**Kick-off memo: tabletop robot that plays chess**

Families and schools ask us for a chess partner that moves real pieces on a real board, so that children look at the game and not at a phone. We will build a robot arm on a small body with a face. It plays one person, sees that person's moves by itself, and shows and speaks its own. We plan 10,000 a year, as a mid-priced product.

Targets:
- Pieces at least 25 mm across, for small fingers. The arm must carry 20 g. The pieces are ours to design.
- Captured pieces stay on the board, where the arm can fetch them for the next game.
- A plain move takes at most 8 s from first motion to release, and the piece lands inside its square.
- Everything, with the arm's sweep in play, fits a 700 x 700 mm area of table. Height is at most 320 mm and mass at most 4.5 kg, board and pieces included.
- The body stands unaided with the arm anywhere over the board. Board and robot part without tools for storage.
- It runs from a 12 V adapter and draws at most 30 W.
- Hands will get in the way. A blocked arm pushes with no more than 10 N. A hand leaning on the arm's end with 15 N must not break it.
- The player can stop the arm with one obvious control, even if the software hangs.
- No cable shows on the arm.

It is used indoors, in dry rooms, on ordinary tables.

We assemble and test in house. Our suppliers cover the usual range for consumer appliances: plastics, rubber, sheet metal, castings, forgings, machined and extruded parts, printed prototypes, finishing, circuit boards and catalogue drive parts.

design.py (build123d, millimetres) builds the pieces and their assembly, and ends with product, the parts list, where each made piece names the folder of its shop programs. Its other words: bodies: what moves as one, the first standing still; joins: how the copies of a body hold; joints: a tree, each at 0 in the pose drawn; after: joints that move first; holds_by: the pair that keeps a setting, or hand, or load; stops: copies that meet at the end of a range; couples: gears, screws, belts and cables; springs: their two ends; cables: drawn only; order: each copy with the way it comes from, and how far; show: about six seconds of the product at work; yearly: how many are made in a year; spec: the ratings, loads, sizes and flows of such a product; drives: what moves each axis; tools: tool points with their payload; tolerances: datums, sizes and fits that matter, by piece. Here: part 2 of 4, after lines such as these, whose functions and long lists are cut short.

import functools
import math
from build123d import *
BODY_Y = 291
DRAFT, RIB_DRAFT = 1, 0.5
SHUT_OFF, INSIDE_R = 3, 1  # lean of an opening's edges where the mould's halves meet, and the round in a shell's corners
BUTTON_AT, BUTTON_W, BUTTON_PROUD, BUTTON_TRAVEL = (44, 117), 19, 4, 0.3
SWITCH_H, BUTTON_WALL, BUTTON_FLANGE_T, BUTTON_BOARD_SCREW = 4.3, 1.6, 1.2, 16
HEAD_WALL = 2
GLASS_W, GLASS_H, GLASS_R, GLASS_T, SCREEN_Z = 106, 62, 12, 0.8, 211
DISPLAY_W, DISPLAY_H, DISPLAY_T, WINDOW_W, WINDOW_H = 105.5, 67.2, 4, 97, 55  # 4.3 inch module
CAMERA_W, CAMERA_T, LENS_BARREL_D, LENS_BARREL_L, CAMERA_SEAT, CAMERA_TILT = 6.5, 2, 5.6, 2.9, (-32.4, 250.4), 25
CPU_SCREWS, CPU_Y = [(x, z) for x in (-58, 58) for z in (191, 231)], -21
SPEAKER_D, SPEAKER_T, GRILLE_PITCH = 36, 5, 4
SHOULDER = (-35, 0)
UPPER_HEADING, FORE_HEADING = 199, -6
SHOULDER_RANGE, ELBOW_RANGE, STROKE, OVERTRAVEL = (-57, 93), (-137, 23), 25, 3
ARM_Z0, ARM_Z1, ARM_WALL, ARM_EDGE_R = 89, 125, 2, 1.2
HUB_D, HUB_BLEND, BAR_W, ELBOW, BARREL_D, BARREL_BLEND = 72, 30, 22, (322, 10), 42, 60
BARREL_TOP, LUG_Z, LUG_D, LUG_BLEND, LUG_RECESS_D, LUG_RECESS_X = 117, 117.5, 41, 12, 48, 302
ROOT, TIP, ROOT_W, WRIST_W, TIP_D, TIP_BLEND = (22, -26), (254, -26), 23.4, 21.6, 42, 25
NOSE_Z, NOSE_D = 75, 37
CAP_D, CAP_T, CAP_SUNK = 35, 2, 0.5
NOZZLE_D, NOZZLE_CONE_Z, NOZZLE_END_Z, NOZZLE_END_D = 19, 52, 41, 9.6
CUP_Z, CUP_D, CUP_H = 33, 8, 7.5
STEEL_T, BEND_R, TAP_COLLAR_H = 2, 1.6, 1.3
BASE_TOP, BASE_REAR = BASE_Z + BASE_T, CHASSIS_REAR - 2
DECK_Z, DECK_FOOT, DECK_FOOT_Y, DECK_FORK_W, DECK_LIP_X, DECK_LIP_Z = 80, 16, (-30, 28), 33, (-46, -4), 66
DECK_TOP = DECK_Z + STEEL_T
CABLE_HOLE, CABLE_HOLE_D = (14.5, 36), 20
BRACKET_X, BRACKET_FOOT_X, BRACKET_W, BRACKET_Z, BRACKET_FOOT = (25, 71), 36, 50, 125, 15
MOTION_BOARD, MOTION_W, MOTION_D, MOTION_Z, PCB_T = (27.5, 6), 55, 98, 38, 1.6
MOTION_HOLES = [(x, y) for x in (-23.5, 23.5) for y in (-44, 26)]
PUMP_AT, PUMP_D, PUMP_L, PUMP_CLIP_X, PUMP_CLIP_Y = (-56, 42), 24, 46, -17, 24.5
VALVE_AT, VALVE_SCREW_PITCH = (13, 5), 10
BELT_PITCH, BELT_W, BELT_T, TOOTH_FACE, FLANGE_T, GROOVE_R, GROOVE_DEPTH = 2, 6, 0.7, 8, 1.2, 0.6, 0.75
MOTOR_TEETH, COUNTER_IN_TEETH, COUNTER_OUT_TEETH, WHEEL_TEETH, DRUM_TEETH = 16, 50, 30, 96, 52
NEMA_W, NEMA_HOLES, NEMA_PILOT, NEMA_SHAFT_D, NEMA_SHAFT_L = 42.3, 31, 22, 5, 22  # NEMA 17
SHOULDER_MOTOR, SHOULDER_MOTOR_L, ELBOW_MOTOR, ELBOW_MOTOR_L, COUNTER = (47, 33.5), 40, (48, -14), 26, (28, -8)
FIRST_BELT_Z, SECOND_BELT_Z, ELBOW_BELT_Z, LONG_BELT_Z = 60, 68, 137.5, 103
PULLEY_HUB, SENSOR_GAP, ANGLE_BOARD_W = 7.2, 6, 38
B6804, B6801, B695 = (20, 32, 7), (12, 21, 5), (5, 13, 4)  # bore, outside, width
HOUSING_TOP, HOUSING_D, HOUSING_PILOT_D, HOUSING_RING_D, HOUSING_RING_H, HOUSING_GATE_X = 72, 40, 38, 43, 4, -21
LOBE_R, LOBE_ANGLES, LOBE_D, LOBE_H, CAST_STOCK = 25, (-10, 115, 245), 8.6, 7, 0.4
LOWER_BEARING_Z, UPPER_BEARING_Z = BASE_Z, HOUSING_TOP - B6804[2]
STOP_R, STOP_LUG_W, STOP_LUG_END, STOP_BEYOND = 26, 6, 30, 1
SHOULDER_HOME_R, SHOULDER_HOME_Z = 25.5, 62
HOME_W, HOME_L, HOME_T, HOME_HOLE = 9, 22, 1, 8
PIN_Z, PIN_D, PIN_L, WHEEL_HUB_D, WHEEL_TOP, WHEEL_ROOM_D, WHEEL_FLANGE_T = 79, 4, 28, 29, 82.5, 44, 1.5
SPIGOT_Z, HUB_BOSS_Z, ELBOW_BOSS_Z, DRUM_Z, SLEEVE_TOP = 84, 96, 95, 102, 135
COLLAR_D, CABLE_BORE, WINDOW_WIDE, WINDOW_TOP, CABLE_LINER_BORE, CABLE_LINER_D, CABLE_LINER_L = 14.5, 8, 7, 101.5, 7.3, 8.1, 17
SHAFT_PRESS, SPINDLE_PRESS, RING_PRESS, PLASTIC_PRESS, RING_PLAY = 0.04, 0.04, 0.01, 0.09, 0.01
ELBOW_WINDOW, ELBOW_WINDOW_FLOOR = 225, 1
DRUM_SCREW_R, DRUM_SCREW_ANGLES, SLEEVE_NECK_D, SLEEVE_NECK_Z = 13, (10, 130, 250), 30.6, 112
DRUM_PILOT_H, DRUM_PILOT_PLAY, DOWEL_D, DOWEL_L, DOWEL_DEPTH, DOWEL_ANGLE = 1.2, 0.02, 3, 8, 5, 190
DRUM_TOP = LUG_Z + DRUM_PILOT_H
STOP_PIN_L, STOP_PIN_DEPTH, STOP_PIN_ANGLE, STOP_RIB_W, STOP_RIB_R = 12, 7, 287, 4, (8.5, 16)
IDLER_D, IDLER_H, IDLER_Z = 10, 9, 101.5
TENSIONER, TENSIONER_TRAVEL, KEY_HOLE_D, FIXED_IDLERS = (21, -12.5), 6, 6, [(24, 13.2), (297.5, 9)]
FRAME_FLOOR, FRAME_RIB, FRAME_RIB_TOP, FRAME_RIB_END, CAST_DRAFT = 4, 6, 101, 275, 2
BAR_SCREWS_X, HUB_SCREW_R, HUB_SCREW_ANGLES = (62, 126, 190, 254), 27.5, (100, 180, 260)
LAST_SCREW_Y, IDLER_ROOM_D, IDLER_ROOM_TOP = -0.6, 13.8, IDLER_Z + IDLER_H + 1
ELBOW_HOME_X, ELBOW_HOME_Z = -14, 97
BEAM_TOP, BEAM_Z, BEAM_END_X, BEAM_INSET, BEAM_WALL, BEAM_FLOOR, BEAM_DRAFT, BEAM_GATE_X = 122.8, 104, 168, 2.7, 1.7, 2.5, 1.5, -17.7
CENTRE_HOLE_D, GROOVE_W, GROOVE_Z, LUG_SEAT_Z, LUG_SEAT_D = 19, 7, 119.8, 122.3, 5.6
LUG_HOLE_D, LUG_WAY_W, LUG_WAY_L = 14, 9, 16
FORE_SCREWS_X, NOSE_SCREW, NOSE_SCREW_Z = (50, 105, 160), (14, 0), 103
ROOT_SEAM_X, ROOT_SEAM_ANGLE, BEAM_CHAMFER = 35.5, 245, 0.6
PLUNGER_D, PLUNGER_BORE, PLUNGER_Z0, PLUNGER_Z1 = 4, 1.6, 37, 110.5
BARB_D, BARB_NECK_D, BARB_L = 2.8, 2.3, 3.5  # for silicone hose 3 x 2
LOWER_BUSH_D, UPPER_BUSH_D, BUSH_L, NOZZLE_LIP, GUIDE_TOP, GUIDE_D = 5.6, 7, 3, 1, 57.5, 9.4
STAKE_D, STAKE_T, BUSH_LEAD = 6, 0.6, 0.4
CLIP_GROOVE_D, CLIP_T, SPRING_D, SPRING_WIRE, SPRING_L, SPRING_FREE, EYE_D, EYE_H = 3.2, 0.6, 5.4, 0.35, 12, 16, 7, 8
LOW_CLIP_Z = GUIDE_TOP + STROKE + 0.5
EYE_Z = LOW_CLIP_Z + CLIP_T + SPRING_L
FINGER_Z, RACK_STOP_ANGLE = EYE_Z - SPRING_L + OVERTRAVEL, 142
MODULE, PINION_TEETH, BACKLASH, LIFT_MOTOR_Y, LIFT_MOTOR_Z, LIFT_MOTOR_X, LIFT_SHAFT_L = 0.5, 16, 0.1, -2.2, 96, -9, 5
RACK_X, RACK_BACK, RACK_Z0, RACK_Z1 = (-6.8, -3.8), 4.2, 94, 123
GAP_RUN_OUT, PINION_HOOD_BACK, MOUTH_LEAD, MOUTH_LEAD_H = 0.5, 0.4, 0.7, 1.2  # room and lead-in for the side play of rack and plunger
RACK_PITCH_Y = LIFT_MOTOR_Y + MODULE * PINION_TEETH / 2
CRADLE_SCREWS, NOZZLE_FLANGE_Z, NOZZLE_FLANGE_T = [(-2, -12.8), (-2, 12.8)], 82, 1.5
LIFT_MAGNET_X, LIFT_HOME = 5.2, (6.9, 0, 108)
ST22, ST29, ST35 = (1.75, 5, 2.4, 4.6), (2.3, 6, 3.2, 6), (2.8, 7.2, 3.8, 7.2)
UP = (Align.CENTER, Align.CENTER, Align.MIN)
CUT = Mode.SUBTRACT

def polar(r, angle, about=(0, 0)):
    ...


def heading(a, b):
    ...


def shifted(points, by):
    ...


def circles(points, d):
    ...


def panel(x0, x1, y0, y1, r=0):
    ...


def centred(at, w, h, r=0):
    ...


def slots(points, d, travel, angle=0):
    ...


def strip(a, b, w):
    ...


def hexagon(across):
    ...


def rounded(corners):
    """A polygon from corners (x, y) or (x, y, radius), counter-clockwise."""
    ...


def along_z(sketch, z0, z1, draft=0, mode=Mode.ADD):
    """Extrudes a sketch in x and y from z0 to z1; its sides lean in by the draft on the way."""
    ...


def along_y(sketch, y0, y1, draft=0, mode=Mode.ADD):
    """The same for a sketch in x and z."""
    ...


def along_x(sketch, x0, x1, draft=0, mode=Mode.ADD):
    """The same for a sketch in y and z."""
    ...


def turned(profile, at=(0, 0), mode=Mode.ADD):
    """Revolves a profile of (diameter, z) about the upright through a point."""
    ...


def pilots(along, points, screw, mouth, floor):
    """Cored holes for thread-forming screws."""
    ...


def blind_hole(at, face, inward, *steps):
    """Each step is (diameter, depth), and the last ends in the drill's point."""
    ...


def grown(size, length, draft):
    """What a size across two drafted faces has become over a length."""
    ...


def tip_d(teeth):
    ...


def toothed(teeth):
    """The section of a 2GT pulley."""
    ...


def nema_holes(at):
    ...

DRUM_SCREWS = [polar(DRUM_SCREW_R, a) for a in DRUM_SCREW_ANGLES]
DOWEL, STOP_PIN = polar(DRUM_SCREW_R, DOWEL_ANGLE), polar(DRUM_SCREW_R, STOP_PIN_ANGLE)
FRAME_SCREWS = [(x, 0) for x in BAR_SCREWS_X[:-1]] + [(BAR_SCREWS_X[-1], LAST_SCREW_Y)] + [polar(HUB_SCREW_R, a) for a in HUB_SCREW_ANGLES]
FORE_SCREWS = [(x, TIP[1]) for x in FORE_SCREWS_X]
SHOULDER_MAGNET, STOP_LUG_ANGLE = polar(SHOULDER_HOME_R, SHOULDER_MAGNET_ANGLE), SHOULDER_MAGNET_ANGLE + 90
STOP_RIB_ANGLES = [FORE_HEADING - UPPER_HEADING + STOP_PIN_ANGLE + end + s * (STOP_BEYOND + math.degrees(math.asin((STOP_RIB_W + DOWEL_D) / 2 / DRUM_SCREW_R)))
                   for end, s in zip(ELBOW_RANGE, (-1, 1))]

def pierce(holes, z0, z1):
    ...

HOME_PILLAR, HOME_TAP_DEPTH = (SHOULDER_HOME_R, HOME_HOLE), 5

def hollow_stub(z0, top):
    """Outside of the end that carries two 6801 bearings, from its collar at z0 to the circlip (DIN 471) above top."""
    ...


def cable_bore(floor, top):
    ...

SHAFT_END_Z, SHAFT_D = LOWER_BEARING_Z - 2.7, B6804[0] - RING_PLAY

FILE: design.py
SHAFT_PROFILE = [(0, SHAFT_END_Z), (SHAFT_D - 1, SHAFT_END_Z), (SHAFT_D, SHAFT_END_Z + 0.5), (SHAFT_D, LOWER_BEARING_Z - 1.3), (19, LOWER_BEARING_Z - 1.3), (19, LOWER_BEARING_Z),
                 (SHAFT_D, LOWER_BEARING_Z), (SHAFT_D, WHEEL_TOP), (23, WHEEL_TOP), (23, SPIGOT_Z), (B6804[0] + SHAFT_PRESS, SPIGOT_Z), (B6804[0] + SHAFT_PRESS, HUB_BOSS_Z - 1), (B6804[0] - 0.6, HUB_BOSS_Z),
                 *hollow_stub(HUB_BOSS_Z, SLEEVE_TOP), *cable_bore(HUB_BOSS_Z, SLEEVE_TOP)]
SPINDLE_PROFILE = [(0, ARM_Z0), (B6801[0] - 0.6, ARM_Z0), (B6801[0] + SPINDLE_PRESS, ARM_Z0 + 0.6), (B6801[0] + SPINDLE_PRESS, ELBOW_BOSS_Z), *hollow_stub(ELBOW_BOSS_Z, LUG_Z), *cable_bore(ELBOW_BOSS_Z, LUG_Z)]
WINDOW_R = 2


def make_shoulder_shaft():
    with BuildPart() as p:
        turned(SHAFT_PROFILE)
        along_x(panel(-WINDOW_WIDE / 2, WINDOW_WIDE / 2, HUB_BOSS_Z + 0.3, WINDOW_TOP, WINDOW_R), 0, COLLAR_D, mode=CUT)
        along_x(circles([(0, PIN_Z)], PIN_D), -B6804[0], B6804[0], mode=CUT)
    return p.part


def make_elbow_spindle():
    """Under the drum it is open over half its girth, so that hose and lead swing round with the forearm and need not twist."""
    with BuildPart() as p:
        turned(SPINDLE_PROFILE)
        along_x(panel(-COLLAR_D, COLLAR_D, ELBOW_BOSS_Z + 0.3, WINDOW_TOP), ELBOW_WINDOW_FLOOR, COLLAR_D, mode=CUT)
    return p.part


WHEEL_Z0, WHEEL_Z1, WHEEL_BOSS_D, WHEEL_WEB_Z = SECOND_BELT_Z - 1, SECOND_BELT_Z - 1 + TOOTH_FACE, 23.6, HOUSING_TOP + 1


def make_shoulder_wheel():
    """It reaches down over the housing, and its boss stands on the upper bearing's inner ring.
    x lies along the cross pin, which springs open in hub and shaft alike and leaves no play."""
    with BuildPart() as p:
        along_z(toothed(WHEEL_TEETH), WHEEL_Z0, WHEEL_Z1)
        along_z(circles([(0, 0)], tip_d(WHEEL_TEETH) + 3), WHEEL_Z1, WHEEL_Z1 + WHEEL_FLANGE_T)
        along_z(circles([(0, 0)], WHEEL_ROOM_D), WHEEL_Z0, WHEEL_WEB_Z, mode=CUT)
        along_z(circles([(0, 0)], WHEEL_BOSS_D), HOUSING_TOP, WHEEL_WEB_Z)
        along_z(circles([(0, 0)], WHEEL_HUB_D), WHEEL_Z1, WHEEL_TOP)
        turned([(0, HOUSING_TOP), (B6804[0], HOUSING_TOP), (B6804[0], WHEEL_TOP - 0.5), (B6804[0] + 1, WHEEL_TOP), (0, WHEEL_TOP)], mode=CUT)
        along_x(circles([(0, PIN_Z)], PIN_D), -WHEEL_HUB_D, WHEEL_HUB_D, mode=CUT)
        blind_hole(SHOULDER_MAGNET, WHEEL_Z0, 1, (4.1, 2))
    return p.part


COUNTER_Z0, COUNTER_Z1, COUNTER_WAIST_D = FIRST_BELT_Z - 1 - FLANGE_T, WHEEL_Z1, 11


def make_compound_pulley():
    step, seat, width = WHEEL_Z0, B695[1] - PLASTIC_PRESS, B695[2]
    with BuildPart() as p:
        along_z(circles([(0, 0)], tip_d(COUNTER_IN_TEETH) + 3), COUNTER_Z0, COUNTER_Z0 + FLANGE_T)
        along_z(toothed(COUNTER_IN_TEETH), COUNTER_Z0 + FLANGE_T, step)
        along_z(toothed(COUNTER_OUT_TEETH), step, COUNTER_Z1)
        turned([(seat + 4, COUNTER_Z0), (26, COUNTER_Z0), (25.6, step - 2), (seat + 4.4, step - 2)], mode=CUT)
        turned([(0, COUNTER_Z1), (seat + 0.5, COUNTER_Z1), (seat, COUNTER_Z1 - 1), (seat, COUNTER_Z1 - width), (COUNTER_WAIST_D, COUNTER_Z1 - width), (COUNTER_WAIST_D + 0.6, COUNTER_Z0 + width),
                (seat, COUNTER_Z0 + width), (seat, COUNTER_Z0 + 1), (seat + 0.5, COUNTER_Z0), (0, COUNTER_Z0)], mode=CUT)
    return p.part


COUNTERSHAFT_TOP, COUNTERSHAFT_AF, COUNTERSHAFT_COLLAR_D = DECK_TOP + 7, 10, 12
COUNTERSHAFT_PROFILE = [(0, COUNTER_Z0 - 2), (4.4, COUNTER_Z0 - 2), (4.99, COUNTER_Z0 - 1.7), (4.99, COUNTER_Z0 - 0.7), (4.8, COUNTER_Z0 - 0.7), (4.8, COUNTER_Z0), (4.99, COUNTER_Z0), (4.99, COUNTER_Z1),
                        (7, COUNTER_Z1), (7, COUNTER_Z1 + 1), (COUNTERSHAFT_COLLAR_D, COUNTER_Z1 + 1), (COUNTERSHAFT_COLLAR_D, DECK_Z),
                        (3.9, DECK_Z), (3.9, DECK_Z + 1.6), (5, DECK_Z + 1.6), (5, COUNTERSHAFT_TOP - 0.6), (3.8, COUNTERSHAFT_TOP), (0, COUNTERSHAFT_TOP)]


def make_countershaft():
    """Turned from hexagon bar: a spanner holds the collar against the nut."""
    with BuildPart() as p:
        along_z(hexagon(COUNTERSHAFT_AF), COUNTER_Z0 - 2, COUNTERSHAFT_TOP)
        turned(COUNTERSHAFT_PROFILE, mode=Mode.INTERSECT)
    return p.part


# ---------------------------------------------------------------- elbow drive, all of it
DRUM_TAP_DEPTH, DRUM_DRILL_DEPTH, DRUM_LIP_D, HOME_MAGNET_ANGLE, DOWEL_DRILL = 8, 10, 18.6, 190, 2.8
WHEEL_RIM_D, WEB_T = tip_d(WHEEL_TEETH) - 5.6, 2.4


def drum_bore(bearing_top, top):
    seat, width = B6801[1] - RING_PRESS, B6801[2]
    return [(seat + 0.6, DRUM_Z), (seat, DRUM_Z + 0.3), (seat, DRUM_Z + width), (DRUM_LIP_D, DRUM_Z + width), (DRUM_LIP_D, bearing_top - width), (seat, bearing_top - width), (seat, top - 0.3), (seat + 0.6, top)]


def drum_neck(d, z, top):
    return [(d - 0.8, top), (d, top - 0.4), (d, z), (tip_d(DRUM_TEETH) + 0.5, z)]


SLEEVE_NECK, DRUM_NECK = drum_neck(SLEEVE_NECK_D, SLEEVE_NECK_Z, SLEEVE_TOP), drum_neck(SLEEVE_NECK_D - DRUM_PILOT_PLAY, LUG_Z - 0.5, DRUM_TOP)


def drum(bearing_top, neck):
    """A length of toothed bar with a bearing seat at each end. Its neck is the pilot for what is screwed to it, and has three M2.5 holes and one for a dowel."""
    top = neck[0][1]
    along_z(toothed(DRUM_TEETH), DRUM_Z, top)
    turned([(0, DRUM_Z), *drum_bore(bearing_top, top), (0, top)], mode=CUT)
    turned([*neck, (neck[-1][0], top)], mode=CUT)
    for at in DRUM_SCREWS:
        blind_hole(at, top, -1, (2.5, DRUM_TAP_DEPTH), (2.05, DRUM_DRILL_DEPTH))
    blind_hole(DOWEL, top, -1, (DOWEL_D, DOWEL_DEPTH), (DOWEL_DRILL, DOWEL_DEPTH + 0.5))


def make_elbow_drum():
    with BuildPart() as p:
        drum(LUG_Z, DRUM_NECK)
        blind_hole(STOP_PIN, DRUM_Z, 1, (DOWEL_D, STOP_PIN_DEPTH), (DOWEL_DRILL, STOP_PIN_DEPTH + 0.5))
    return p.part


def make_drive_sleeve():
    with BuildPart() as p:
        drum(SLEEVE_TOP, SLEEVE_NECK)
        blind_hole(polar(DRUM_SCREW_R, HOME_MAGNET_ANGLE), DRUM_Z, 1, (3.1, 2))
    return p.part


def make_elbow_wheel():
    top, flange = ELBOW_BELT_Z - 1 + TOOTH_FACE, ELBOW_BELT_Z - 1
    low = flange - FLANGE_T
    with BuildPart() as p:
        along_z(toothed(WHEEL_TEETH), flange, top)
        along_z(circles([(0, 0)], tip_d(WHEEL_TEETH) + 3), low, flange)
        along_z(circles([(0, 0)], WHEEL_RIM_D), top, SLEEVE_TOP + WEB_T + 0.1, DRAFT, CUT)
        turned([(0, SLEEVE_TOP), (SLEEVE_NECK_D + 0.1, SLEEVE_TOP), (SLEEVE_NECK_D + 0.1, SLEEVE_TOP - 2), (SLEEVE_NECK_D + 0.7, SLEEVE_TOP - 2.5), (SLEEVE_NECK_D + 3.4, SLEEVE_TOP - 2.5), (SLEEVE_NECK_D + 3.6, low), (0, low)])
        for k in range(6):
            along_z(strip(polar(17, 60 * k), polar(WHEEL_RIM_D / 2 + 0.5, 60 * k), 1.6), SLEEVE_TOP + WEB_T, top - 2, DRAFT)
        # a driver reaches the long belt's tensioner through any of six holes
        key_holes = [polar(round(math.hypot(*TENSIONER)), 60 * k + 30) for k in range(6)]
        pierce([([(0, 0)], CENTRE_HOLE_D), (DRUM_SCREWS, 2.7), ([DOWEL], DOWEL_D), (key_holes, KEY_HOLE_D)], SLEEVE_TOP, top)
    return p.part


# ---------------------------------------------------------------- upper arm
def upper_outline(inset):
    with BuildSketch(mode=Mode.PRIVATE) as s:
        Circle(HUB_D / 2 - inset)
        add(panel(0, ELBOW[0], inset - BAR_W / 2, BAR_W / 2 - inset))
        add(circles([ELBOW], BARREL_D - 2 * inset))
        fillet(s.vertices().filter_by_position(Axis.X, HUB_D / 4, HUB_D), HUB_BLEND + inset)
        fillet(s.vertices().sort_by_distance((ELBOW[0] - BARREL_D / 2, BAR_W / 2, 0))[0], BARREL_BLEND + inset)
    return s.sketch


def upper_body(inset):
    with BuildPart(mode=Mode.PRIVATE) as p:
        along_z(upper_outline(inset), ARM_Z0, ARM_Z1 - inset, DRAFT)
        if not inset:
            fillet(p.edges().group_by(Axis.Z)[-1], ARM_EDGE_R)
        along_z(circles([ELBOW], LUG_RECESS_D + 2 * inset + 0.3), ARM_Z1, BARREL_TOP - inset, DRAFT, CUT)
        along_z(panel(LUG_RECESS_X - inset, ELBOW[0], -BAR_W, 0), ARM_Z1, BARREL_TOP - inset, DRAFT, CUT)
        if inset:
            fillet([e for e in p.edges() if e.center().Z > BARREL_TOP - inset - 0.01], INSIDE_R)
    return p.part


def make_upper_arm_shell():
    with BuildPart() as p:
        add(upper_body(0))
        add(upper_body(ARM_WALL), mode=CUT)
        along_z(circles(FIXED_IDLERS[-1:], IDLER_ROOM_D), ARM_Z0, IDLER_ROOM_TOP, DRAFT, CUT)
        along_z(circles(FRAME_SCREWS, ST29[1] + 0.2), ARM_Z1 - ARM_WALL, FRAME_RIB_TOP, RIB_DRAFT)
        pilots(along_z, FRAME_SCREWS, ST29, FRAME_RIB_TOP, ARM_Z1 - ARM_WALL)
        pierce([([(0, 0)], SLEEVE_NECK_D + 2), ([TENSIONER], KEY_HOLE_D, TENSIONER_TRAVEL, 90)], ARM_Z1 - ARM_WALL, ARM_Z1)
        pierce([([ELBOW], tip_d(DRUM_TEETH) + 1.4)], BARREL_TOP - ARM_WALL, BARREL_TOP)
    return p.part


FRAME_SEATS = [((0, 0), B6804[0], SPIGOT_Z, HUB_BOSS_Z), (ELBOW, B6801[0], ARM_Z0, ELBOW_BOSS_Z)]
FRAME_WELL_TOP, NUT_SEAT_Z, ELBOW_HOME_SCREW = FRAME_RIB_TOP - 2.5, IDLER_Z - 3, (ELBOW_HOME_X, HOME_HOLE)
IDLER_TAP_DEPTH, FRAME_GATE_X = 8, -32.5


@functools.cache
def frame_casting():
    """The upper arm's floor, with a rib down the middle, as it leaves the die."""
    floor = ARM_Z0 + FRAME_FLOOR
    with BuildPart(mode=Mode.PRIVATE) as p:
        along_z(upper_outline(ARM_WALL + 0.25), ARM_Z0, floor, 3)
        along_z(panel(-HUB_D, FRAME_GATE_X, -HUB_D, HUB_D), ARM_Z0, floor, mode=CUT)
        along_z(circles([(0, 0)], 27), floor, HUB_BOSS_Z, CAST_DRAFT)
        along_z(circles([(0, 0)], 27), ARM_Z0, SPIGOT_Z, CAST_DRAFT)
        along_z(circles([ELBOW], 19), floor, ELBOW_BOSS_Z, CAST_DRAFT)
        first, last = FRAME_SCREWS[0], (FRAME_RIB_END, 0)
        along_z(strip((HUB_D / 2, 0), last, FRAME_RIB), floor, FRAME_RIB_TOP - 0.5, CAST_DRAFT)
        along_z(strip((0, 0), first, FRAME_RIB - 0.6), floor, HUB_BOSS_Z - 0.5, CAST_DRAFT)
        along_z(strip(last, ELBOW, FRAME_RIB - 0.6), floor, ELBOW_BOSS_Z - 0.5, CAST_DRAFT)
        for at in FRAME_SCREWS[len(BAR_SCREWS_X):] + [TENSIONER, FIXED_IDLERS[0]]:
            along_z(strip((0, 0), at, FRAME_RIB / 2), floor, HUB_BOSS_Z - 1, CAST_DRAFT)
        # end stops: a lug under the hub meets the deck's buffers, and the drum's pin meets two ribs
        along_z(strip((0, 0), polar(STOP_LUG_END, STOP_LUG_ANGLE), STOP_LUG_W), ARM_Z0, SPIGOT_Z + 0.5, CAST_DRAFT)
        for angle in STOP_RIB_ANGLES:
            along_z(strip(*[polar(r, angle, ELBOW) for r in STOP_RIB_R], STOP_RIB_W), floor, DRUM_Z - 1, CAST_DRAFT)
        along_z(circles(FRAME_SCREWS, 9.6), floor, FRAME_RIB_TOP, CAST_DRAFT)
        along_z(circles(FIXED_IDLERS, 6.8), floor, IDLER_Z, CAST_DRAFT)
        along_z(slots([TENSIONER], 9.8, TENSIONER_TRAVEL + 1, 90), floor, IDLER_Z, CAST_DRAFT)
        along_z(circles([ELBOW_HOME_SCREW], 5), floor, ELBOW_HOME_Z, CAST_DRAFT)
        along_z(circles(FRAME_SCREWS, ST29[3] + 0.6), ARM_Z0, FRAME_WELL_TOP, CAST_DRAFT, CUT)
        along_z(circles(FRAME_SCREWS, ST29[2] + 0.3), FRAME_WELL_TOP, FRAME_RIB_TOP, 3, CUT)
        along_z(centred(TENSIONER, 6.4, 7.2 + TENSIONER_TRAVEL, 1), ARM_Z0, NUT_SEAT_Z, CAST_DRAFT, CUT)
        along_z(slots([TENSIONER], 3.5, TENSIONER_TRAVEL, 90), NUT_SEAT_Z, IDLER_Z, 3, CUT)
        for at, d, z0, z1 in FRAME_SEATS:
            along_z(circles([at], d - 0.5), z0, z1, 1, CUT)
    return p.part


def make_upper_arm_frame():
    with BuildPart() as p:
        add(frame_casting())
        for at, d, z0, z1 in FRAME_SEATS:
            turned([(0, z0), (d, z0), (d, z1 - 0.3), (d + 0.6, z1), (0, z1)], at, CUT)
        pierce([(FIXED_IDLERS, 3)], IDLER_Z - IDLER_TAP_DEPTH, IDLER_Z)
        pierce([(FIXED_IDLERS, 2.5)], ARM_Z0, IDLER_Z)
        pierce([([ELBOW_HOME_SCREW], 2)], ELBOW_HOME_Z - HOME_TAP_DEPTH, ELBOW_HOME_Z)
        pierce([([ELBOW_HOME_SCREW], 1.6)], ARM_Z0, ELBOW_HOME_Z)
    return p.part


# ---------------------------------------------------------------- forearm
def hull(a, ra, b, rb):
    """The four corners between two circles, on their common tangents."""
    turn = math.degrees(math.acos((ra - rb) / math.dist(a, b)))
    way = heading(a, b)
    return [polar(ra, way - turn, a), polar(rb, way - turn, b), polar(rb, way + turn, b), polar(ra, way + turn, a)]


def fore_outline(inset, lug=False):
    root_r, ring_r = ROOT_W / 2 - inset, LUG_D / 2 + grown(0, LUG_Z - ARM_Z0, DRAFT) / 2 - inset
    with BuildSketch(mode=Mode.PRIVATE) as s:
        bar = hull(ROOT, root_r, TIP, WRIST_W / 2 - inset)
        add(rounded(bar))
        add(circles([ROOT], 2 * root_r))
        add(circles([TIP], TIP_D - 2 * inset))
        fillet(s.vertices().filter_by_position(Axis.X, TIP[0] - TIP_D, TIP[0] - 5), TIP_BLEND + inset)
        if lug:
            add(rounded([*hull((0, 0), ring_r, ROOT, root_r)[:2], bar[3], polar(ROOT[0], heading(bar[2], bar[3]), bar[3])]))
            Circle(ring_r)
            fillet(s.vertices().sort_by_distance((ring_r / 2, ROOT[1] + root_r, 0))[0], LUG_BLEND + inset)
    return s.sketch


def fore_body(inset):
    """The bar and the lug, both over the whole height; root_notch then leaves the lug as a lid over the elbow."""
    with BuildPart(mode=Mode.PRIVATE) as p:
        along_z(fore_outline(inset, True), ARM_Z0, ARM_Z1 - inset, DRAFT)
        fillet(p.edges().group_by(Axis.Z)[-1], INSIDE_R if inset else ARM_EDGE_R)
    return p.part


LUG_WAY = heading((0, 0), ROOT)


def root_notch(less=0, mode=Mode.ADD):
    """The end of the bar that faces the barrel: the shell is open here, and the cover closes it. Both seams cross the wall squarely, and lean."""
    x, middle = ROOT_SEAM_X - less, polar(less, ROOT_SEAM_ANGLE - 90, ROOT)
    outside = polar(ROOT_W, ROOT_SEAM_ANGLE, middle)
    along_z(rounded([(x, middle[1]), (x, LUG_D), (-LUG_D, LUG_D), (-LUG_D, outside[1]), outside, middle]), ARM_Z0, LUG_Z, SHUT_OFF, mode)


def make_forearm_shell():
    roof = ARM_Z1 - ARM_WALL
    nose_screw, home_screw = shifted([NOSE_SCREW], TIP), shifted([(LIFT_HOME[0], -HOME_HOLE)], TIP)
    with BuildPart() as p:
        add(fore_body(0))
        add(fore_body(ARM_WALL), mode=CUT)
        root_notch(mode=CUT)
        # bosses
        for points, screw, z in ((FORE_SCREWS, ST29, BEAM_Z + BEAM_FLOOR), (nose_screw, ST22, NOSE_SCREW_Z), (home_screw, ST22, LIFT_HOME[2])):
            along_z(circles(points, screw[1] + 0.2), roof, z, RIB_DRAFT)
            pilots(along_z, points, screw, z, min(roof, z + 16))
        # under the cap, the roof makes way for the heads of the lug screws and the bend of hose and lead
        pierce([(DRUM_SCREWS, LUG_SEAT_D), ([(0, 0)], LUG_HOLE_D)], roof, ARM_Z1)
        along_z(centred((LUG_WAY_L / 2, 0), LUG_WAY_L, LUG_WAY_W, 2).rotate(Axis.Z, LUG_WAY), roof, ARM_Z1, mode=CUT)
        pierce([([(0, 0)], CAP_D + 0.3)], ARM_Z1 - CAP_SUNK, ARM_Z1)
    return p.part


COVER_TOP, NOSE_FLOOR, NOSE_ROOM_D = ARM_Z0 + ARM_WALL, NOSE_Z + ARM_WALL, 34.6


def make_forearm_cover():
    nose_screw, cradle = shifted([NOSE_SCREW], TIP), shifted(CRADLE_SCREWS, TIP)
    with BuildPart() as p:
        along_z(fore_outline(ARM_WALL + 0.15), ARM_Z0, COVER_TOP, DRAFT)
        # the round end of the bar
        with BuildPart():
            along_z(fore_outline(0), ARM_Z0, LUG_Z - 0.3, DRAFT)
            with BuildPart(mode=CUT) as room:
                along_z(slots([(ROOT[0] + 10, ROOT[1])], ROOT_W - 3.8, 20), LUG_Z, COVER_TOP, RIB_DRAFT)
                fillet(room.edges().group_by(Axis.Z)[0], INSIDE_R)
            root_notch(0.15, Mode.INTERSECT)
        # the nose
        with BuildPart() as nose:
            turned([(0, NOSE_Z), (NOSE_D, NOSE_Z), (TIP_D, ARM_Z0), (0, ARM_Z0)], TIP)
            fillet(nose.edges().filter_by(GeomType.CIRCLE).sort_by(Axis.Z)[0], 1.5)
        with BuildPart(mode=CUT) as room:
            turned([(0, NOSE_FLOOR), (NOSE_D - 2 * ARM_WALL, NOSE_FLOOR), (NOSE_ROOM_D, COVER_TOP), (0, COVER_TOP)], TIP)
            fillet(room.edges().filter_by(GeomType.CIRCLE).sort_by(Axis.Z)[0], INSIDE_R)
        pierce([([TIP], NOZZLE_D + 0.2)], NOSE_Z, NOSE_FLOOR)
        # wells, bosses and the rest for the lift motor
        along_z(circles(FORE_SCREWS, 9.4), COVER_TOP, BEAM_Z, RIB_DRAFT)
        along_z(circles(nose_screw, 7.6), NOSE_FLOOR, NOSE_SCREW_Z, RIB_DRAFT)
        along_z(circles(cradle, ST22[1]), NOSE_FLOOR, NOZZLE_FLANGE_Z, RIB_DRAFT)
        along_z(panel(TIP[0] - NOSE_ROOM_D / 2 - 0.5, TIP[0] - 11, TIP[1] + LIFT_MOTOR_Y - 0.8, TIP[1] + LIFT_MOTOR_Y + 0.8), NOSE_FLOOR, COVER_TOP, RIB_DRAFT)
        for points, z0, z1, screw in ((FORE_SCREWS, ARM_Z0, BEAM_Z, ST29), (nose_screw, NOSE_Z, NOSE_SCREW_Z, ST22)):
            along_z(circles(points, grown(screw[3], z1 - z0, RIB_DRAFT)), z0, z1 - 2, RIB_DRAFT, CUT)
            pierce([(points, screw[2])], z1 - 2, z1)
        pilots(along_z, cradle, ST22, NOZZLE_FLANGE_Z, NOSE_Z + 1.2)
    return p.part


def make_elbow_cap():
    with BuildPart() as p:
        along_z(circles([(0, 0)], CAP_D), 0, CAP_T, 3)
        fillet(p.edges().group_by(Axis.Z)[-1], 0.9)
        turned([(CAP_D - 8, CAP_T), (CAP_D - 9, CAP_T - 0.3), (0, CAP_T - 0.3), (0, CAP_T)], mode=CUT)
    return p.part


def beam_outline(inset, end_x, lug=False):
    with BuildSketch(mode=Mode.PRIVATE) as s:
        add(fore_outline(inset, lug))
        add(panel(BEAM_GATE_X, end_x, -2 * TIP_D, TIP_D), mode=Mode.INTERSECT)
    return s.sketch


BEAM_RIM_Z = BEAM_TOP - BEAM_CHAMFER


def beam_end(mode=Mode.ADD):
    """The trough's open end leans."""
    low = BEAM_END_X - grown(0, BEAM_RIM_Z - BEAM_Z, SHUT_OFF) / 2
    along_z(panel(low, BEAM_END_X + 10, TIP[1] - ROOT_W, TIP[1] + ROOT_W), BEAM_Z, BEAM_RIM_Z, SHUT_OFF, mode)


@functools.cache
def beam_casting():
    """The forearm's backbone as it leaves the die: a lug over the drum, and a trough that carries hose and lead."""
    floor, step = BEAM_Z + BEAM_FLOOR, grown(0, BEAM_TOP - LUG_Z, BEAM_DRAFT) / 2
    with BuildPart(mode=Mode.PRIVATE) as p:
        # its top edge is chamfered, to clear the round in the shell
        for z, draft in ((BEAM_TOP, 45), (LUG_Z, BEAM_DRAFT)):
            along_z(beam_outline(BEAM_INSET, BEAM_END_X, True), BEAM_RIM_Z, z, draft)
        along_z(beam_outline(BEAM_INSET + step + 0.05, BEAM_END_X - step - 0.05), LUG_Z, BEAM_Z, BEAM_DRAFT)
        along_z(beam_outline(BEAM_INSET + BEAM_WALL, BEAM_END_X + 5), BEAM_TOP, floor, BEAM_DRAFT, CUT)
        beam_end(CUT)
        along_z(strip((0, 0), ROOT, grown(GROOVE_W, BEAM_TOP - GROOVE_Z, 5)), BEAM_TOP, GROOVE_Z, 5, CUT)
        along_z(circles([(0, 0)], CENTRE_HOLE_D + 0.4), BEAM_TOP, LUG_Z, 3, CUT)
        along_z(circles([(0, 0)], SLEEVE_NECK_D - 2 * CAST_STOCK), LUG_Z, DRUM_TOP - CAST_STOCK, 5, CUT)
        along_z(circles(DRUM_SCREWS, LUG_SEAT_D), BEAM_TOP, LUG_SEAT_Z, 10, CUT)
        along_z(circles(FORE_SCREWS, ST29[2] + 0.3), floor, BEAM_Z, 3, CUT)
    return p.part


def make_forearm_frame():
    """A milled recess and a dowel find the drum, and the lug screws clamp metal to metal."""
    with BuildPart() as p:
        add(beam_casting())
        turned([(0, LUG_Z), (SLEEVE_NECK_D + 0.6, LUG_Z), (SLEEVE_NECK_D, LUG_Z + 0.3), (SLEEVE_NECK_D, DRUM_TOP), (0, DRUM_TOP)], mode=CUT)
        pierce([(DRUM_SCREWS, 2.7), ([DOWEL], DOWEL_D + 0.05)], DRUM_TOP, BEAM_TOP)
    return p.part


# ---------------------------------------------------------------- lift; origins on the cup's axis
NOZZLE_TOP, GUIDE_ROOT_Z = NOZZLE_FLANGE_Z + NOZZLE_FLANGE_T, NOZZLE_END_Z + 8
UPPER_BUSH_Z = GUIDE_TOP - STAKE_T - BUSH_L

def nozzle_moulding():
    lip, high, grip, bore = NOZZLE_END_Z + NOZZLE_LIP, UPPER_BUSH_Z, BUSH_L - 0.5, NOZZLE_D - 3
    with BuildPart(mode=Mode.PRIVATE) as p:
        for at in CRADLE_SCREWS:
            along_z(strip((0, 0), at, 6), NOZZLE_FLANGE_Z, NOZZLE_TOP)
        along_z(circles(CRADLE_SCREWS, 6), NOZZLE_FLANGE_Z, NOZZLE_TOP)
        turned([(0, NOZZLE_END_Z), (NOZZLE_END_D, NOZZLE_END_Z), (NOZZLE_D - 0.6, NOZZLE_CONE_Z), (NOZZLE_D, NOZZLE_FLANGE_Z), (NOZZLE_D, NOZZLE_TOP), (0, NOZZLE_TOP)])
        fillet(p.edges().filter_by_position(Axis.Z, NOZZLE_CONE_Z - 0.01, NOZZLE_CONE_Z + 0.01), 10)
        # inside, a tube holds the two bushes, which go in from above and stand on shoulders; the flared mouth steers the rack in
        turned([(0, NOZZLE_END_Z), (PLUNGER_D + 0.5, NOZZLE_END_Z), (PLUNGER_D + 0.5, lip), (LOWER_BUSH_D, lip), (LOWER_BUSH_D, lip + grip), (LOWER_BUSH_D + 0.2, lip + BUSH_L + 0.5),
                (LOWER_BUSH_D + 0.4, high), (UPPER_BUSH_D, high), (UPPER_BUSH_D, high + grip), (UPPER_BUSH_D + 0.2, GUIDE_TOP),
                (GUIDE_D, GUIDE_TOP), (GUIDE_D + 0.4, GUIDE_ROOT_Z), (12.4, GUIDE_ROOT_Z), (bore - 0.7, NOZZLE_CONE_Z + 1),
                (bore, NOZZLE_TOP - MOUTH_LEAD_H), (bore + 2 * MOUTH_LEAD, NOZZLE_TOP), (0, NOZZLE_TOP)], mode=CUT)
        # the rack's finger lands on this rib at the end of the stroke, with the teeth still in full mesh
        inner, outer, stop = GUIDE_D / 2 - 0.3, bore / 2 + 0.4, FINGER_Z - STROKE
        with BuildPart(mode=Mode.PRIVATE) as rib:
            along_y(rounded([(inner, GUIDE_ROOT_Z - 0.5), (6.4, GUIDE_ROOT_Z - 0.5), (outer, NOZZLE_CONE_Z + 1), (outer, stop), (inner + 0.8, stop), (inner + 0.7, GUIDE_TOP - 1), (inner, GUIDE_TOP - 1)]), -1, 1)
            along_x(rounded([(-0.8, GUIDE_ROOT_Z - 1), (0.8, GUIDE_ROOT_Z - 1), (0.65, stop), (-0.65, stop)]), 0, NOZZLE_D, mode=Mode.INTERSECT)
        add(rib.part.rotate(Axis.Z, RACK_STOP_ANGLE))
        pierce([(CRADLE_SCREWS, ST22[2])], NOZZLE_FLANGE_Z, NOZZLE_TOP)
    return p.part


def make_nozzle_sleeve():
    with BuildPart() as p:
        add(nozzle_moulding())
        # the tube's rim, staked with a hot tool over the upper bush
        turned([(STAKE_D, GUIDE_TOP - STAKE_T), (GUIDE_D - 1, GUIDE_TOP - STAKE_T), (GUIDE_D - 1, GUIDE_TOP), (STAKE_D, GUIDE_TOP)])
    return p.part


def bush(seat):
    bore, d = PLUNGER_D + 0.2, seat + PLASTIC_PRESS
    turned([(bore, 0), (d - 0.3, 0), (d, BUSH_LEAD), (d, BUSH_L), (bore, BUSH_L)])


def make_lower_bush():
    with BuildPart() as p:
        bush(LOWER_BUSH_D)
    return p.part


def make_upper_bush():
    with BuildPart() as p:
        bush(UPPER_BUSH_D)
    return p.part


def barb(end, inward):
    """From the plunger's end: a cone, its ridge, the neck behind it and the shoulder."""
    return [(d, end + inward * z) for d, z in ((BARB_NECK_D - 0.2, 0), (BARB_D, 1.8), (BARB_D, 2), (BARB_NECK_D, 2), (BARB_NECK_D, BARB_L), (PLUNGER_D, BARB_L))]


HIGH_CLIP_Z = EYE_Z + EYE_H
PLUNGER_PROFILE = [(PLUNGER_BORE, PLUNGER_Z0), *barb(PLUNGER_Z0, 1),
                   *[corner for z in (LOW_CLIP_Z - 0.05, HIGH_CLIP_Z) for corner in ((PLUNGER_D, z), (CLIP_GROOVE_D, z), (CLIP_GROOVE_D, z + CLIP_T + 0.05), (PLUNGER_D, z + CLIP_T + 0.05))],
                   *barb(PLUNGER_Z1, -1)[::-1], (PLUNGER_BORE, PLUNGER_Z1)]


def make_plunger():
    with BuildPart() as p:
        turned(PLUNGER_PROFILE)
    return p.part


def make_cup():
    seat, neck_d = PLUNGER_Z0 - CUP_Z, 5.4
    with BuildPart() as p:
        turned([(CUP_D - 0.8, 0), (CUP_D, 0), (CUP_D, 0.3), (neck_d, 2.4), (neck_d - 0.2, CUP_H), (BARB_NECK_D - 0.1, CUP_H), (BARB_NECK_D - 0.1, seat), (PLUNGER_BORE, seat), (PLUNGER_BORE, 2.6), (3.4, 2.2)])
    return p.part


def make_plunger_spring():
    with BuildPart() as p:
        turned([(SPRING_D - 2 * SPRING_WIRE, 0), (SPRING_D, 0), (SPRING_D, SPRING_L), (SPRING_D - 2 * SPRING_WIRE, SPRING_L)])
    return p.part


def make_rack():
    pitch, lean = math.pi * MODULE, math.tan(math.radians(20))
    tip, root, half = RACK_PITCH_Y - MODULE, RACK_PITCH_Y + 1.25 * MODULE, (pitch / 2 + BACKLASH) / 2
    top = EYE_Z + EYE_H
    with BuildPart() as p:
        along_z(rounded([(RACK_X[0], tip), (RACK_X[1], tip), (RACK_X[1], RACK_BACK), (RACK_X[0], RACK_BACK, 1.2)]), RACK_Z0, RACK_Z1)
        along_z(circles([(0, 0)], EYE_D), EYE_Z, top)
        along_z(rounded([(RACK_X[1], tip), (0, tip), (0, EYE_D / 2), (RACK_X[1], RACK_BACK)]), EYE_Z, top)
        # the tooth gaps run on into the eye's web, so that it passes the pinion's end
        for k in range(-1, int((RACK_Z1 - LIFT_MOTOR_Z) / pitch) + 1):
            z = LIFT_MOTOR_Z + k * pitch
            near, far = half + MODULE * lean, half - 1.25 * MODULE * lean
            along_x(rounded([(tip, z - near), (root, z - far), (root, z + far), (tip, z + near)]), RACK_X[0], RACK_X[1] + GAP_RUN_OUT, mode=CUT)
        # a finger beside the spring, which meets the plunger's clip at the end of the overtravel
        along_z(panel(RACK_X[1] - 1.5, -0.9, SPRING_D / 2 + 0.05, RACK_BACK), FINGER_Z, EYE_Z)
        along_z(slots([(LIFT_MAGNET_X / 2, 0)], 4.9, LIFT_MAGNET_X), top - 3, top)
        pierce([([(0, 0)], PLUNGER_D + 0.2)], EYE_Z, top)
        pierce([([(LIFT_MAGNET_X, 0)], 3 - PLASTIC_PRESS)], top - 2, top)
    return p.part


def make_pinion():
    """A tooth points along x, and the flat of the bore faces it."""
    pitch_r = MODULE * PINION_TEETH / 2
    base_r, root_r, tip_r = pitch_r * math.cos(math.radians(20)), pitch_r - 1.25 * MODULE, pitch_r + MODULE
    involute = lambda r: math.degrees(math.sqrt((r / base_r) ** 2 - 1) - math.acos(base_r / r))
    half = lambda r: 90 / PINION_TEETH - math.degrees(BACKLASH / 4 / pitch_r) + involute(pitch_r) - involute(r)
    radii = (base_r, pitch_r + 0.1, tip_r)
    with BuildPart() as p:
        with BuildSketch() as tooth:
            with BuildLine():
                for s in (-1, 1):
                    ThreePointArc(*[polar(r, s * half(r)) for r in radii])
                Line(polar(tip_r, -half(tip_r)), polar(tip_r, half(tip_r)))
                Polyline(polar(base_r, -half(base_r)), (0, 0), polar(base_r, half(base_r)))
            make_face()
        with BuildSketch() as gear:
            Circle(root_r)
            with PolarLocations(0, PINION_TEETH):
                add(tooth.sketch)
            add(d_shaft(3 - PLASTIC_PRESS, 2.5 - PLASTIC_PRESS), mode=CUT)
        extrude(gear.sketch, RACK_X[1] - RACK_X[0] - 0.2)
    return p.part


def d_shaft(d, across):
    with BuildSketch(mode=Mode.PRIVATE) as s:
        Circle(d / 2)
        add(panel(across - d / 2, d, -d, d), mode=CUT)
    return s.sketch


CRADLE_Z = LIFT_MOTOR_Z + 5


def make_lift_cradle():
    """A saddle over the gearbox, on two legs; its front wall guides the rack."""
    front, rear, y = RACK_X[0] - 0.2, LIFT_MOTOR_X - 10.5, LIFT_MOTOR_Y
    top, low = CRADLE_Z + 1.6, LIFT_MOTOR_Z - 4
    with BuildPart() as p:
        along_z(panel(rear, front, y - 7.7, y + 8.2), top, low, RIB_DRAFT)
        along_z(panel(front - 1, RACK_X[1] - 0.4, RACK_BACK + 0.1, y + 8.2), top, low, RIB_DRAFT)
        # a hood over the pinion, with a fence beside the rack, keeps the hose off the teeth; both stand back from the plunger's clip
        along_z(panel(front - 3, RACK_X[1] - PINION_HOOD_BACK, y - 7, RACK_PITCH_Y - MODULE - 0.2, 0.7), top, CRADLE_Z, 10)
        along_z(panel(front - 3, RACK_X[1] - PINION_HOOD_BACK - 0.05, RACK_PITCH_Y - MODULE - 1.2, RACK_PITCH_Y - MODULE - 0.2, 0.4), top, top + 3, DRAFT)
        for x, side in CRADLE_SCREWS:
            along_z(strip((front - 1.6, y + math.copysign(7, side)), (x - 1, side), 1.6), top, low, RIB_DRAFT)
        along_z(circles(CRADLE_SCREWS, 7.6), top, NOZZLE_TOP, RIB_DRAFT)
        along_z(panel(LIFT_MOTOR_X - 9.15, LIFT_MOTOR_X + 0.05, y - 6.15, y + 6.15), low, CRADLE_Z, RIB_DRAFT, CUT)
        along_x(rounded([(y - 6.15, low), (y + 6.15, low), (y + 6.05, CRADLE_Z - 3.5), (y + 3.6, CRADLE_Z), (y - 3.6, CRADLE_Z), (y - 6.05, CRADLE_Z - 3.5)]), rear, rear + 2, mode=CUT)
        along_x(slots([(y, LIFT_MOTOR_Z - 3)], 4.1, 6, 90), LIFT_MOTOR_X - 1, front, mode=CUT)
        along_z(circles(CRADLE_SCREWS, ST22[3] + 0.3), top, NOZZLE_TOP + 2.5, RIB_DRAFT, CUT)
        pierce([(CRADLE_SCREWS, ST22[2])], NOZZLE_TOP, top)
    return p.part


# ---------------------------------------------------------------- circuit boards, bare
# width, depth, thickness, holes, hole diameter
PCBS = {"motion": (MOTION_W, MOTION_D, PCB_T, MOTION_HOLES, 3.2),
        "processor": (124, 50, PCB_T, [(x, z - SCREEN_Z) for x, z in CPU_SCREWS], 3.2),
        "button": (39, 44, PCB_T, [(-BUTTON_BOARD_SCREW, 0), (BUTTON_BOARD_SCREW, 0)], 2.4),
        "angle": (ANGLE_BOARD_W, ANGLE_BOARD_W, PCB_T, nema_holes((0, 0))[:2], 3.2),
        "home": (HOME_W, HOME_L, HOME_T, [(0, HOME_HOLE)], 2.3)}
PCB_R = 2
# where the sockets stand on their boards
PLUGS = {"gauge": (-20.5, 44.2), "elbow home": (-9.5, 44), "pump": (-0.5, 44), "arm": (-16.8, 37), "lift motor": (-9.5, 37), "head": (0, 37), "button": (-14.1, 30), "elbow angle": (-2.5, 30),
         "valve": (-15.5, 23), "shoulder angle": (-6, 23), "shoulder motor": (-11, 16), "elbow motor": (5, 16), "shoulder home": (-22, -25)}
HEAD_PLUGS = {"display": (0, 19), "camera": (3.5, -19), "speaker": (30, 0), "body": (40, 13)}
BUTTON_PLUG, ANGLE_PLUG, HOME_PLUG = (-15.9, -12), (-15.4, 0), (0, -7.4)


def circuit_board(kind):
    w, d, t, holes, hole_d = PCBS[kind]
    along_z(centred((0, 0), w, d, PCB_R), 0, t)
    pierce([(holes, hole_d)], 0, t)


def make_motion_board():
    with BuildPart() as p:
        circuit_board("motion")
    return p.part


def make_processor_board():
    with BuildPart() as p:
        circuit_board("processor")
    return p.part


def make_button_board():
    with BuildPart() as p:
        circuit_board("button")
    return p.part


def make_angle_sensor_board():
    with BuildPart() as p:
        circuit_board("angle")
    return p.part


def make_home_sensor_board():
    with BuildPart() as p:
        circuit_board("home")
    return p.part


# ---------------------------------------------------------------- bought parts
PAN_HEADS = {2: (4, 1.6), 2.5: (5, 2.1), 3: (5.6, 2.4), 2.2: (4.2, 1.8), 2.9: (5.5, 2.4), 3.5: (6.6, 2.9)}


@functools.cache
def make_screw(d, length):
    """Pan head with a cross recess: ISO 7045, or thread-forming in the sizes 2.2, 2.9 and 3.5."""
    head_d, head_h = PAN_HEADS[d]
    tip_dia, tip_l = (0.2 * d, 0.8 * d) if d in (2.2, 2.9, 3.5) else (0.76 * d, 0.12 * d)
    with BuildPart() as p:
        turned([(0, -length), (tip_dia, -length), (d, tip_l - length), (d, 0), (head_d, 0), (head_d, 0.5 * head_h), (0.62 * head_d, head_h), (0, head_h)])
        for w, h in ((0.5 * head_d, 0.12 * head_d), (0.12 * head_d, 0.5 * head_d)):
            along_z(centred((0, 0), w, h), 0.45 * head_h, head_h, mode=CUT)
    return p.part


def hexagon_socket(across, top, deep):
    along_z(hexagon(across), top, top - deep, mode=CUT)


@functools.cache
def make_cap_screw():
    """ISO 4762 M3 x 6, where only an angled key has room."""
    with BuildPart() as p:
        turned([(0, -6), (2.3, -6), (3, -5.64), (3, 0), (5.5, 0), (5.5, 2.7), (5, 3), (0, 3)])
        hexagon_socket(2.5, 3, 1.65)
    return p.part


@functools.cache
def make_button_screw(length):
    """ISO 7380 M4."""
    with BuildPart() as p:
        turned([(0, -length), (3.1, -length), (4, 0.48 - length), (4, 0), (7.6, 0), (7.6, 0.33), (6.9, 0.88), (3.1, 2.2), (0, 2.2)])
        hexagon_socket(2.5, 2.2, 1.3)
    return p.part


@functools.cache
def make_dowel(length):
    """ISO 2338."""
    with BuildPart() as p:
        Cylinder(DOWEL_D / 2, length, align=UP)
        chamfer(p.edges().filter_by(GeomType.CIRCLE), 0.3)
    return p.part


@functools.cache
def make_ring(bore, d, h):
    """Washers, spacers, sleeves and magnets."""
    with BuildPart() as p:
        turned([(bore, 0), (d, 0), (d, h), (bore, h)])
    return p.part


@functools.cache
def make_inner_ring(size):
    bore, d, w = size
    rim, track = bore + 0.32 * (d - bore), bore + 0.22 * (d - bore)
    with BuildPart() as p:
        turned([(bore + 0.6, 0), (rim, 0), (rim, 0.3 * w), (track, 0.3 * w), (track, 0.7 * w), (rim, 0.7 * w), (rim, w), (bore + 0.6, w), (bore, w - 0.3), (bore, 0.3)])
    return p.part


@functools.cache
def make_outer_ring(size):
    """With the shields, and the balls as a band that runs in the inner ring's track."""
    bore, d, w = size
    shield, balls = bore + 0.36 * (d - bore), bore + 0.22 * (d - bore) + 0.04
    with BuildPart() as p:
        turned([(shield, 0), (d - 0.6, 0), (d, 0.3), (d, w - 0.3), (d - 0.6, w), (shield, w), (shield, 0.7 * w - 0.02), (balls, 0.7 * w - 0.02), (balls, 0.3 * w + 0.02), (shield, 0.3 * w + 0.02)])
    return p.part


@functools.cache
def make_clip(groove, d, t, gap):
    with BuildPart() as p:
        add(make_ring(groove, d, t))
        along_z(panel(0, d, -gap / 2, gap / 2), 0, t, mode=CUT)
    return p.part


@functools.cache
def make_nut(d, across, h):
    """Nuts and hexagon spacers."""
    with BuildPart() as p:
        with BuildSketch():
            RegularPolygon(across / 2, 6, major_radius=False)
            Circle(d / 2, mode=CUT)
        extrude(amount=h)
    return p.part


@functools.cache
def make_set_screw():
    with BuildPart() as p:
        turned([(0, -4), (2.3, -4), (3, -3.6), (3, 0), (0, 0)])
        hexagon_socket(1.5, 0, 1.2)
    return p.part


def make_stepper_case(length):
    """The face is at z = 0, the shaft points up and the socket toward -x."""
    with BuildPart() as p:
        with BuildSketch() as s:
            Rectangle(NEMA_W, NEMA_W)
            chamfer(s.vertices(), 4)
        extrude(amount=-length)
        Cylinder(NEMA_PILOT / 2, 2, align=UP)
        along_x(centred((0, 5 - length), 14, 7), 1 - NEMA_W / 2, -NEMA_W / 2 - 3)
        pierce([([(0, 0)], NEMA_SHAFT_D + 0.1)], -length, 2)
        pierce([(nema_holes((0, 0)), 3)], -5, 0)
        pierce([(nema_holes((0, 0)), 3)], -length, 6 - length)
    return p.part


def make_stepper_shaft(length):
    with BuildPart() as p:
        along_z(circles([(0, 0)], NEMA_SHAFT_D), -length - 1, 4)
        along_z(d_shaft(NEMA_SHAFT_D, NEMA_SHAFT_D - 0.5), 4, NEMA_SHAFT_L)
    return p.part


def make_motor_pulley():
    with BuildPart() as p:
        along_z(circles([(0, 0)], 13), 0, PULLEY_HUB)
        along_z(toothed(MOTOR_TEETH), PULLEY_HUB, PULLEY_HUB + BELT_W + 1)
        along_z(circles([(0, 0)], 13), PULLEY_HUB + BELT_W + 1, PULLEY_HUB + BELT_W + 1.8)
        pierce([([(0, 0)], NEMA_SHAFT_D)], 0, 2 * PULLEY_HUB + 1)
        along_x(circles([(0, PULLEY_HUB / 2)], 3), 0, 7, mode=CUT)
    return p.part


def make_idler_roller():
    with BuildPart() as p:
        turned([(5.4, 0.5), (11.5, 0.5), (11.5, 1.3), (IDLER_D, 1.3), (IDLER_D, IDLER_H - 1.3), (11.5, IDLER_H - 1.3), (11.5, IDLER_H - 0.5), (5.4, IDLER_H - 0.5)])
    return p.part


def make_belt(*wheels):
    """Round wheels (centre, diameter), counter-clockwise; a negative diameter is an idler on the belt's back. Its teeth are left off."""
    with BuildPart() as p:
        with BuildSketch():
            for out, mode in ((BELT_T, Mode.ADD), (0, CUT)):
                loop = [(at, d / 2 + out - (BELT_T if d < 0 else 0)) for at, d in wheels]
                ways = [heading(a, b) - math.degrees(math.acos((ra - rb) / math.dist(a, b))) for (a, ra), (b, rb) in zip(loop, loop[1:] + loop[:1])]
                with BuildLine():
                    for k, (at, r) in enumerate(loop):
                        wrap = (ways[k] - ways[k - 1]) % 360 - (360 if r < 0 else 0)
                        ThreePointArc(*[polar(r, ways[k - 1] + wrap * f, at) for f in (0, 0.5, 1)])
                        to, to_r = loop[(k + 1) % len(loop)]
                        Line(polar(r, ways[k], at), polar(to_r, ways[k], to))
                make_face(mode=mode)
        extrude(amount=BELT_W)
    return p.part


def make_grommet():
    with BuildPart() as p:
        turned([(17, -3.5), (CABLE_HOLE_D - 0.6, -3.5), (CABLE_HOLE_D + 0.8, -STEEL_T), (CABLE_HOLE_D, -STEEL_T), (CABLE_HOLE_D, 0), (CABLE_HOLE_D + 2, 0), (CABLE_HOLE_D + 2, 1.2), (17, 1.2)])
        along_z(panel(-1.5, 1.5, 0, CABLE_HOLE_D), -4, 2, mode=CUT)
    return p.part


def make_lift_motor():
    with BuildPart() as p:
        along_z(centred((0, 0), 12, 10), -9, 0)
        with BuildSketch(Plane.XY.offset(-9)):
            Circle(6)
            Rectangle(12, 10, mode=Mode.INTERSECT)
        extrude(amount=-15)
        along_z(centred((0, 0), 12, 10, 1), -33, -24)
        Cylinder(2, 0.7, align=UP)
        pierce([([(0, 0)], 3.06)], -6, 0.7)
    return p.part


def make_lift_motor_shaft():
    with BuildPart() as p:
        along_z(circles([(0, 0)], 3), -6, RACK_X[0] - LIFT_MOTOR_X)
        along_z(d_shaft(3, 2.5), RACK_X[0] - LIFT_MOTOR_X, LIFT_SHAFT_L)
    return p.part


PUMP_CLIP_T, PUMP_NUT_H = 1.5, 3
PUMP_Z, VALVE_Z = BASE_TOP + PUMP_CLIP_T + PUMP_D / 2, DECK_TOP + 7.5


def make_pump():
    """Motor, crank housing and head, with inlet and outlet."""
    with BuildPart() as p:
        along_x(circles([(0, 0)], PUMP_D - 1.6), 0, 25)
        along_x(circles([(0, 0)], PUMP_D), 25, PUMP_L)
        along_x(circles([(0, 6), (0, -2)], BARB_D), PUMP_L, PUMP_L + 5)
        along_x(circles([(0, 6), (0, -2)], 1.6), PUMP_L, PUMP_L + 5, mode=CUT)
    return p.part


def make_pump_clip():
    r, reach = PUMP_D / 2 + PUMP_CLIP_T, PUMP_AT[1] - PUMP_CLIP_Y
    with BuildPart() as p:
        along_x(circles([(0, 0)], 2 * r), -4.5, 4.5)
        along_x(panel(-reach - 4, 0, -r, PUMP_CLIP_T - r), -4.5, 4.5)
        along_z(circles([(0, -reach)], 6), PUMP_CLIP_T - r, PUMP_CLIP_T + PUMP_NUT_H - r)
        along_x(circles([(0, 0)], PUMP_D), -4.5, 4.5, mode=CUT)
        pierce([([(0, -reach)], 3.4)], -r, PUMP_CLIP_T - r)
        pierce([([(0, -reach)], 3)], PUMP_CLIP_T - r, PUMP_CLIP_T + PUMP_NUT_H - r)
    return p.part


def make_valve():
    """Yoke with two tapped holes, head and barbs; its origin is on the axis of the ports."""
    with BuildPart() as p:
        along_y(centred((0, 0), 13, 15, 1), -10, 10)
        along_y(circles([(0, 0)], 12), -16, -10)
        along_y(circles([(0, 0)], BARB_D), -21, 15)
        pierce([([(0, -VALVE_SCREW_PITCH / 2), (0, VALVE_SCREW_PITCH / 2)], 2)], -7.5, -3.5)
    return p.part


def make_filter():
    with BuildPart() as p:
        along_y(circles([(0, 0)], 10), -31, -16)
        along_y(circles([(0, 0)], BARB_D), -36, -31)
        along_z(circles([(0, -24)], BARB_D), 0, 9)
        along_y(circles([(0, 0)], BARB_D - 0.04), -21, -16, mode=CUT)
    return p.part


def make_glass():
    with BuildPart() as p:
        along_z(centred((0, 0), GLASS_W, GLASS_H, GLASS_R), 0, GLASS_T)
    return p.part


def make_display():
    """The touch layer stands in the shell's window and lies against the glass."""
    with BuildPart() as p:
        along_z(centred((0, 0), DISPLAY_W, DISPLAY_H), 0, DISPLAY_T)
        along_z(centred((0, 0), WINDOW_W - 1, WINDOW_H - 1, GLASS_R - 4), 0, GLASS_T - HEAD_WALL)
    return p.part


def make_camera():
    """The middle of the front glass lies in the brow's face, so that the hole's rim hides none of the board."""
    with BuildPart() as p:
        along_z(centred((0, 0), CAMERA_W, CAMERA_W), -CAMERA_T, 0)
        Cylinder(LENS_BARREL_D / 2, LENS_BARREL_L, align=UP)
        fillet(p.edges().group_by(Axis.Z)[-1], 0.8)
    return p.part


def make_speaker():
    with BuildPart() as p:
        turned([(0, 1), (SPEAKER_D - 4, 1), (SPEAKER_D - 4, 0), (SPEAKER_D, 0), (SPEAKER_D, 2.5), (18, 3), (18, SPEAKER_T), (0, SPEAKER_T)])
    return p.part


def make_switch_case():
    with BuildPart() as p:
        along_z(centred((0, 0), 6, 6), 0, 3.4)
        pierce([([(0, 0)], 3.6)], 2 - BUTTON_TRAVEL, 3.4)
    return p.part


# ---------------------------------------------------------------- places
BODY = Pos(0, BODY_Y)
HUB = BODY * Pos(*SHOULDER)
UPPER = HUB * Rot(0, 0, UPPER_HEADING)
FORE = UPPER * Pos(*ELBOW) * Rot(0, 0, FORE_HEADING - UPPER_HEADING)
HAND = FORE * Pos(*TIP)
DOWN, TO_FRONT, TO_REAR, TO_RIGHT = Rot(180, 0, 0), Rot(90, 0, 0), Rot(-90, 0, 0), Plane.YZ.location
SHOULDER_DRIVE = BODY * Pos(*SHOULDER_MOTOR, DECK_TOP) * DOWN
ELBOW_DRIVE = BODY * Pos(*ELBOW_MOTOR, BRACKET_Z)
DRIVES = [(SHOULDER_DRIVE, SHOULDER_MOTOR_L), (ELBOW_DRIVE, ELBOW_MOTOR_L)]
PULLEYS = [BODY * Pos(*SHOULDER_MOTOR, FIRST_BELT_Z + BELT_W + PULLEY_HUB + 0.5) * DOWN, BODY * Pos(*ELBOW_MOTOR, ELBOW_BELT_Z - PULLEY_HUB - 0.5)]
LIFT_DRIVE = HAND * Pos(LIFT_MOTOR_X, LIFT_MOTOR_Y, LIFT_MOTOR_Z) * TO_RIGHT
HOMES = [HUB * Pos(SHOULDER_HOME_R, 0, SHOULDER_HOME_Z), UPPER * Pos(ELBOW_HOME_X, 0, ELBOW_HOME_Z), HAND * Pos(*LIFT_HOME) * DOWN]
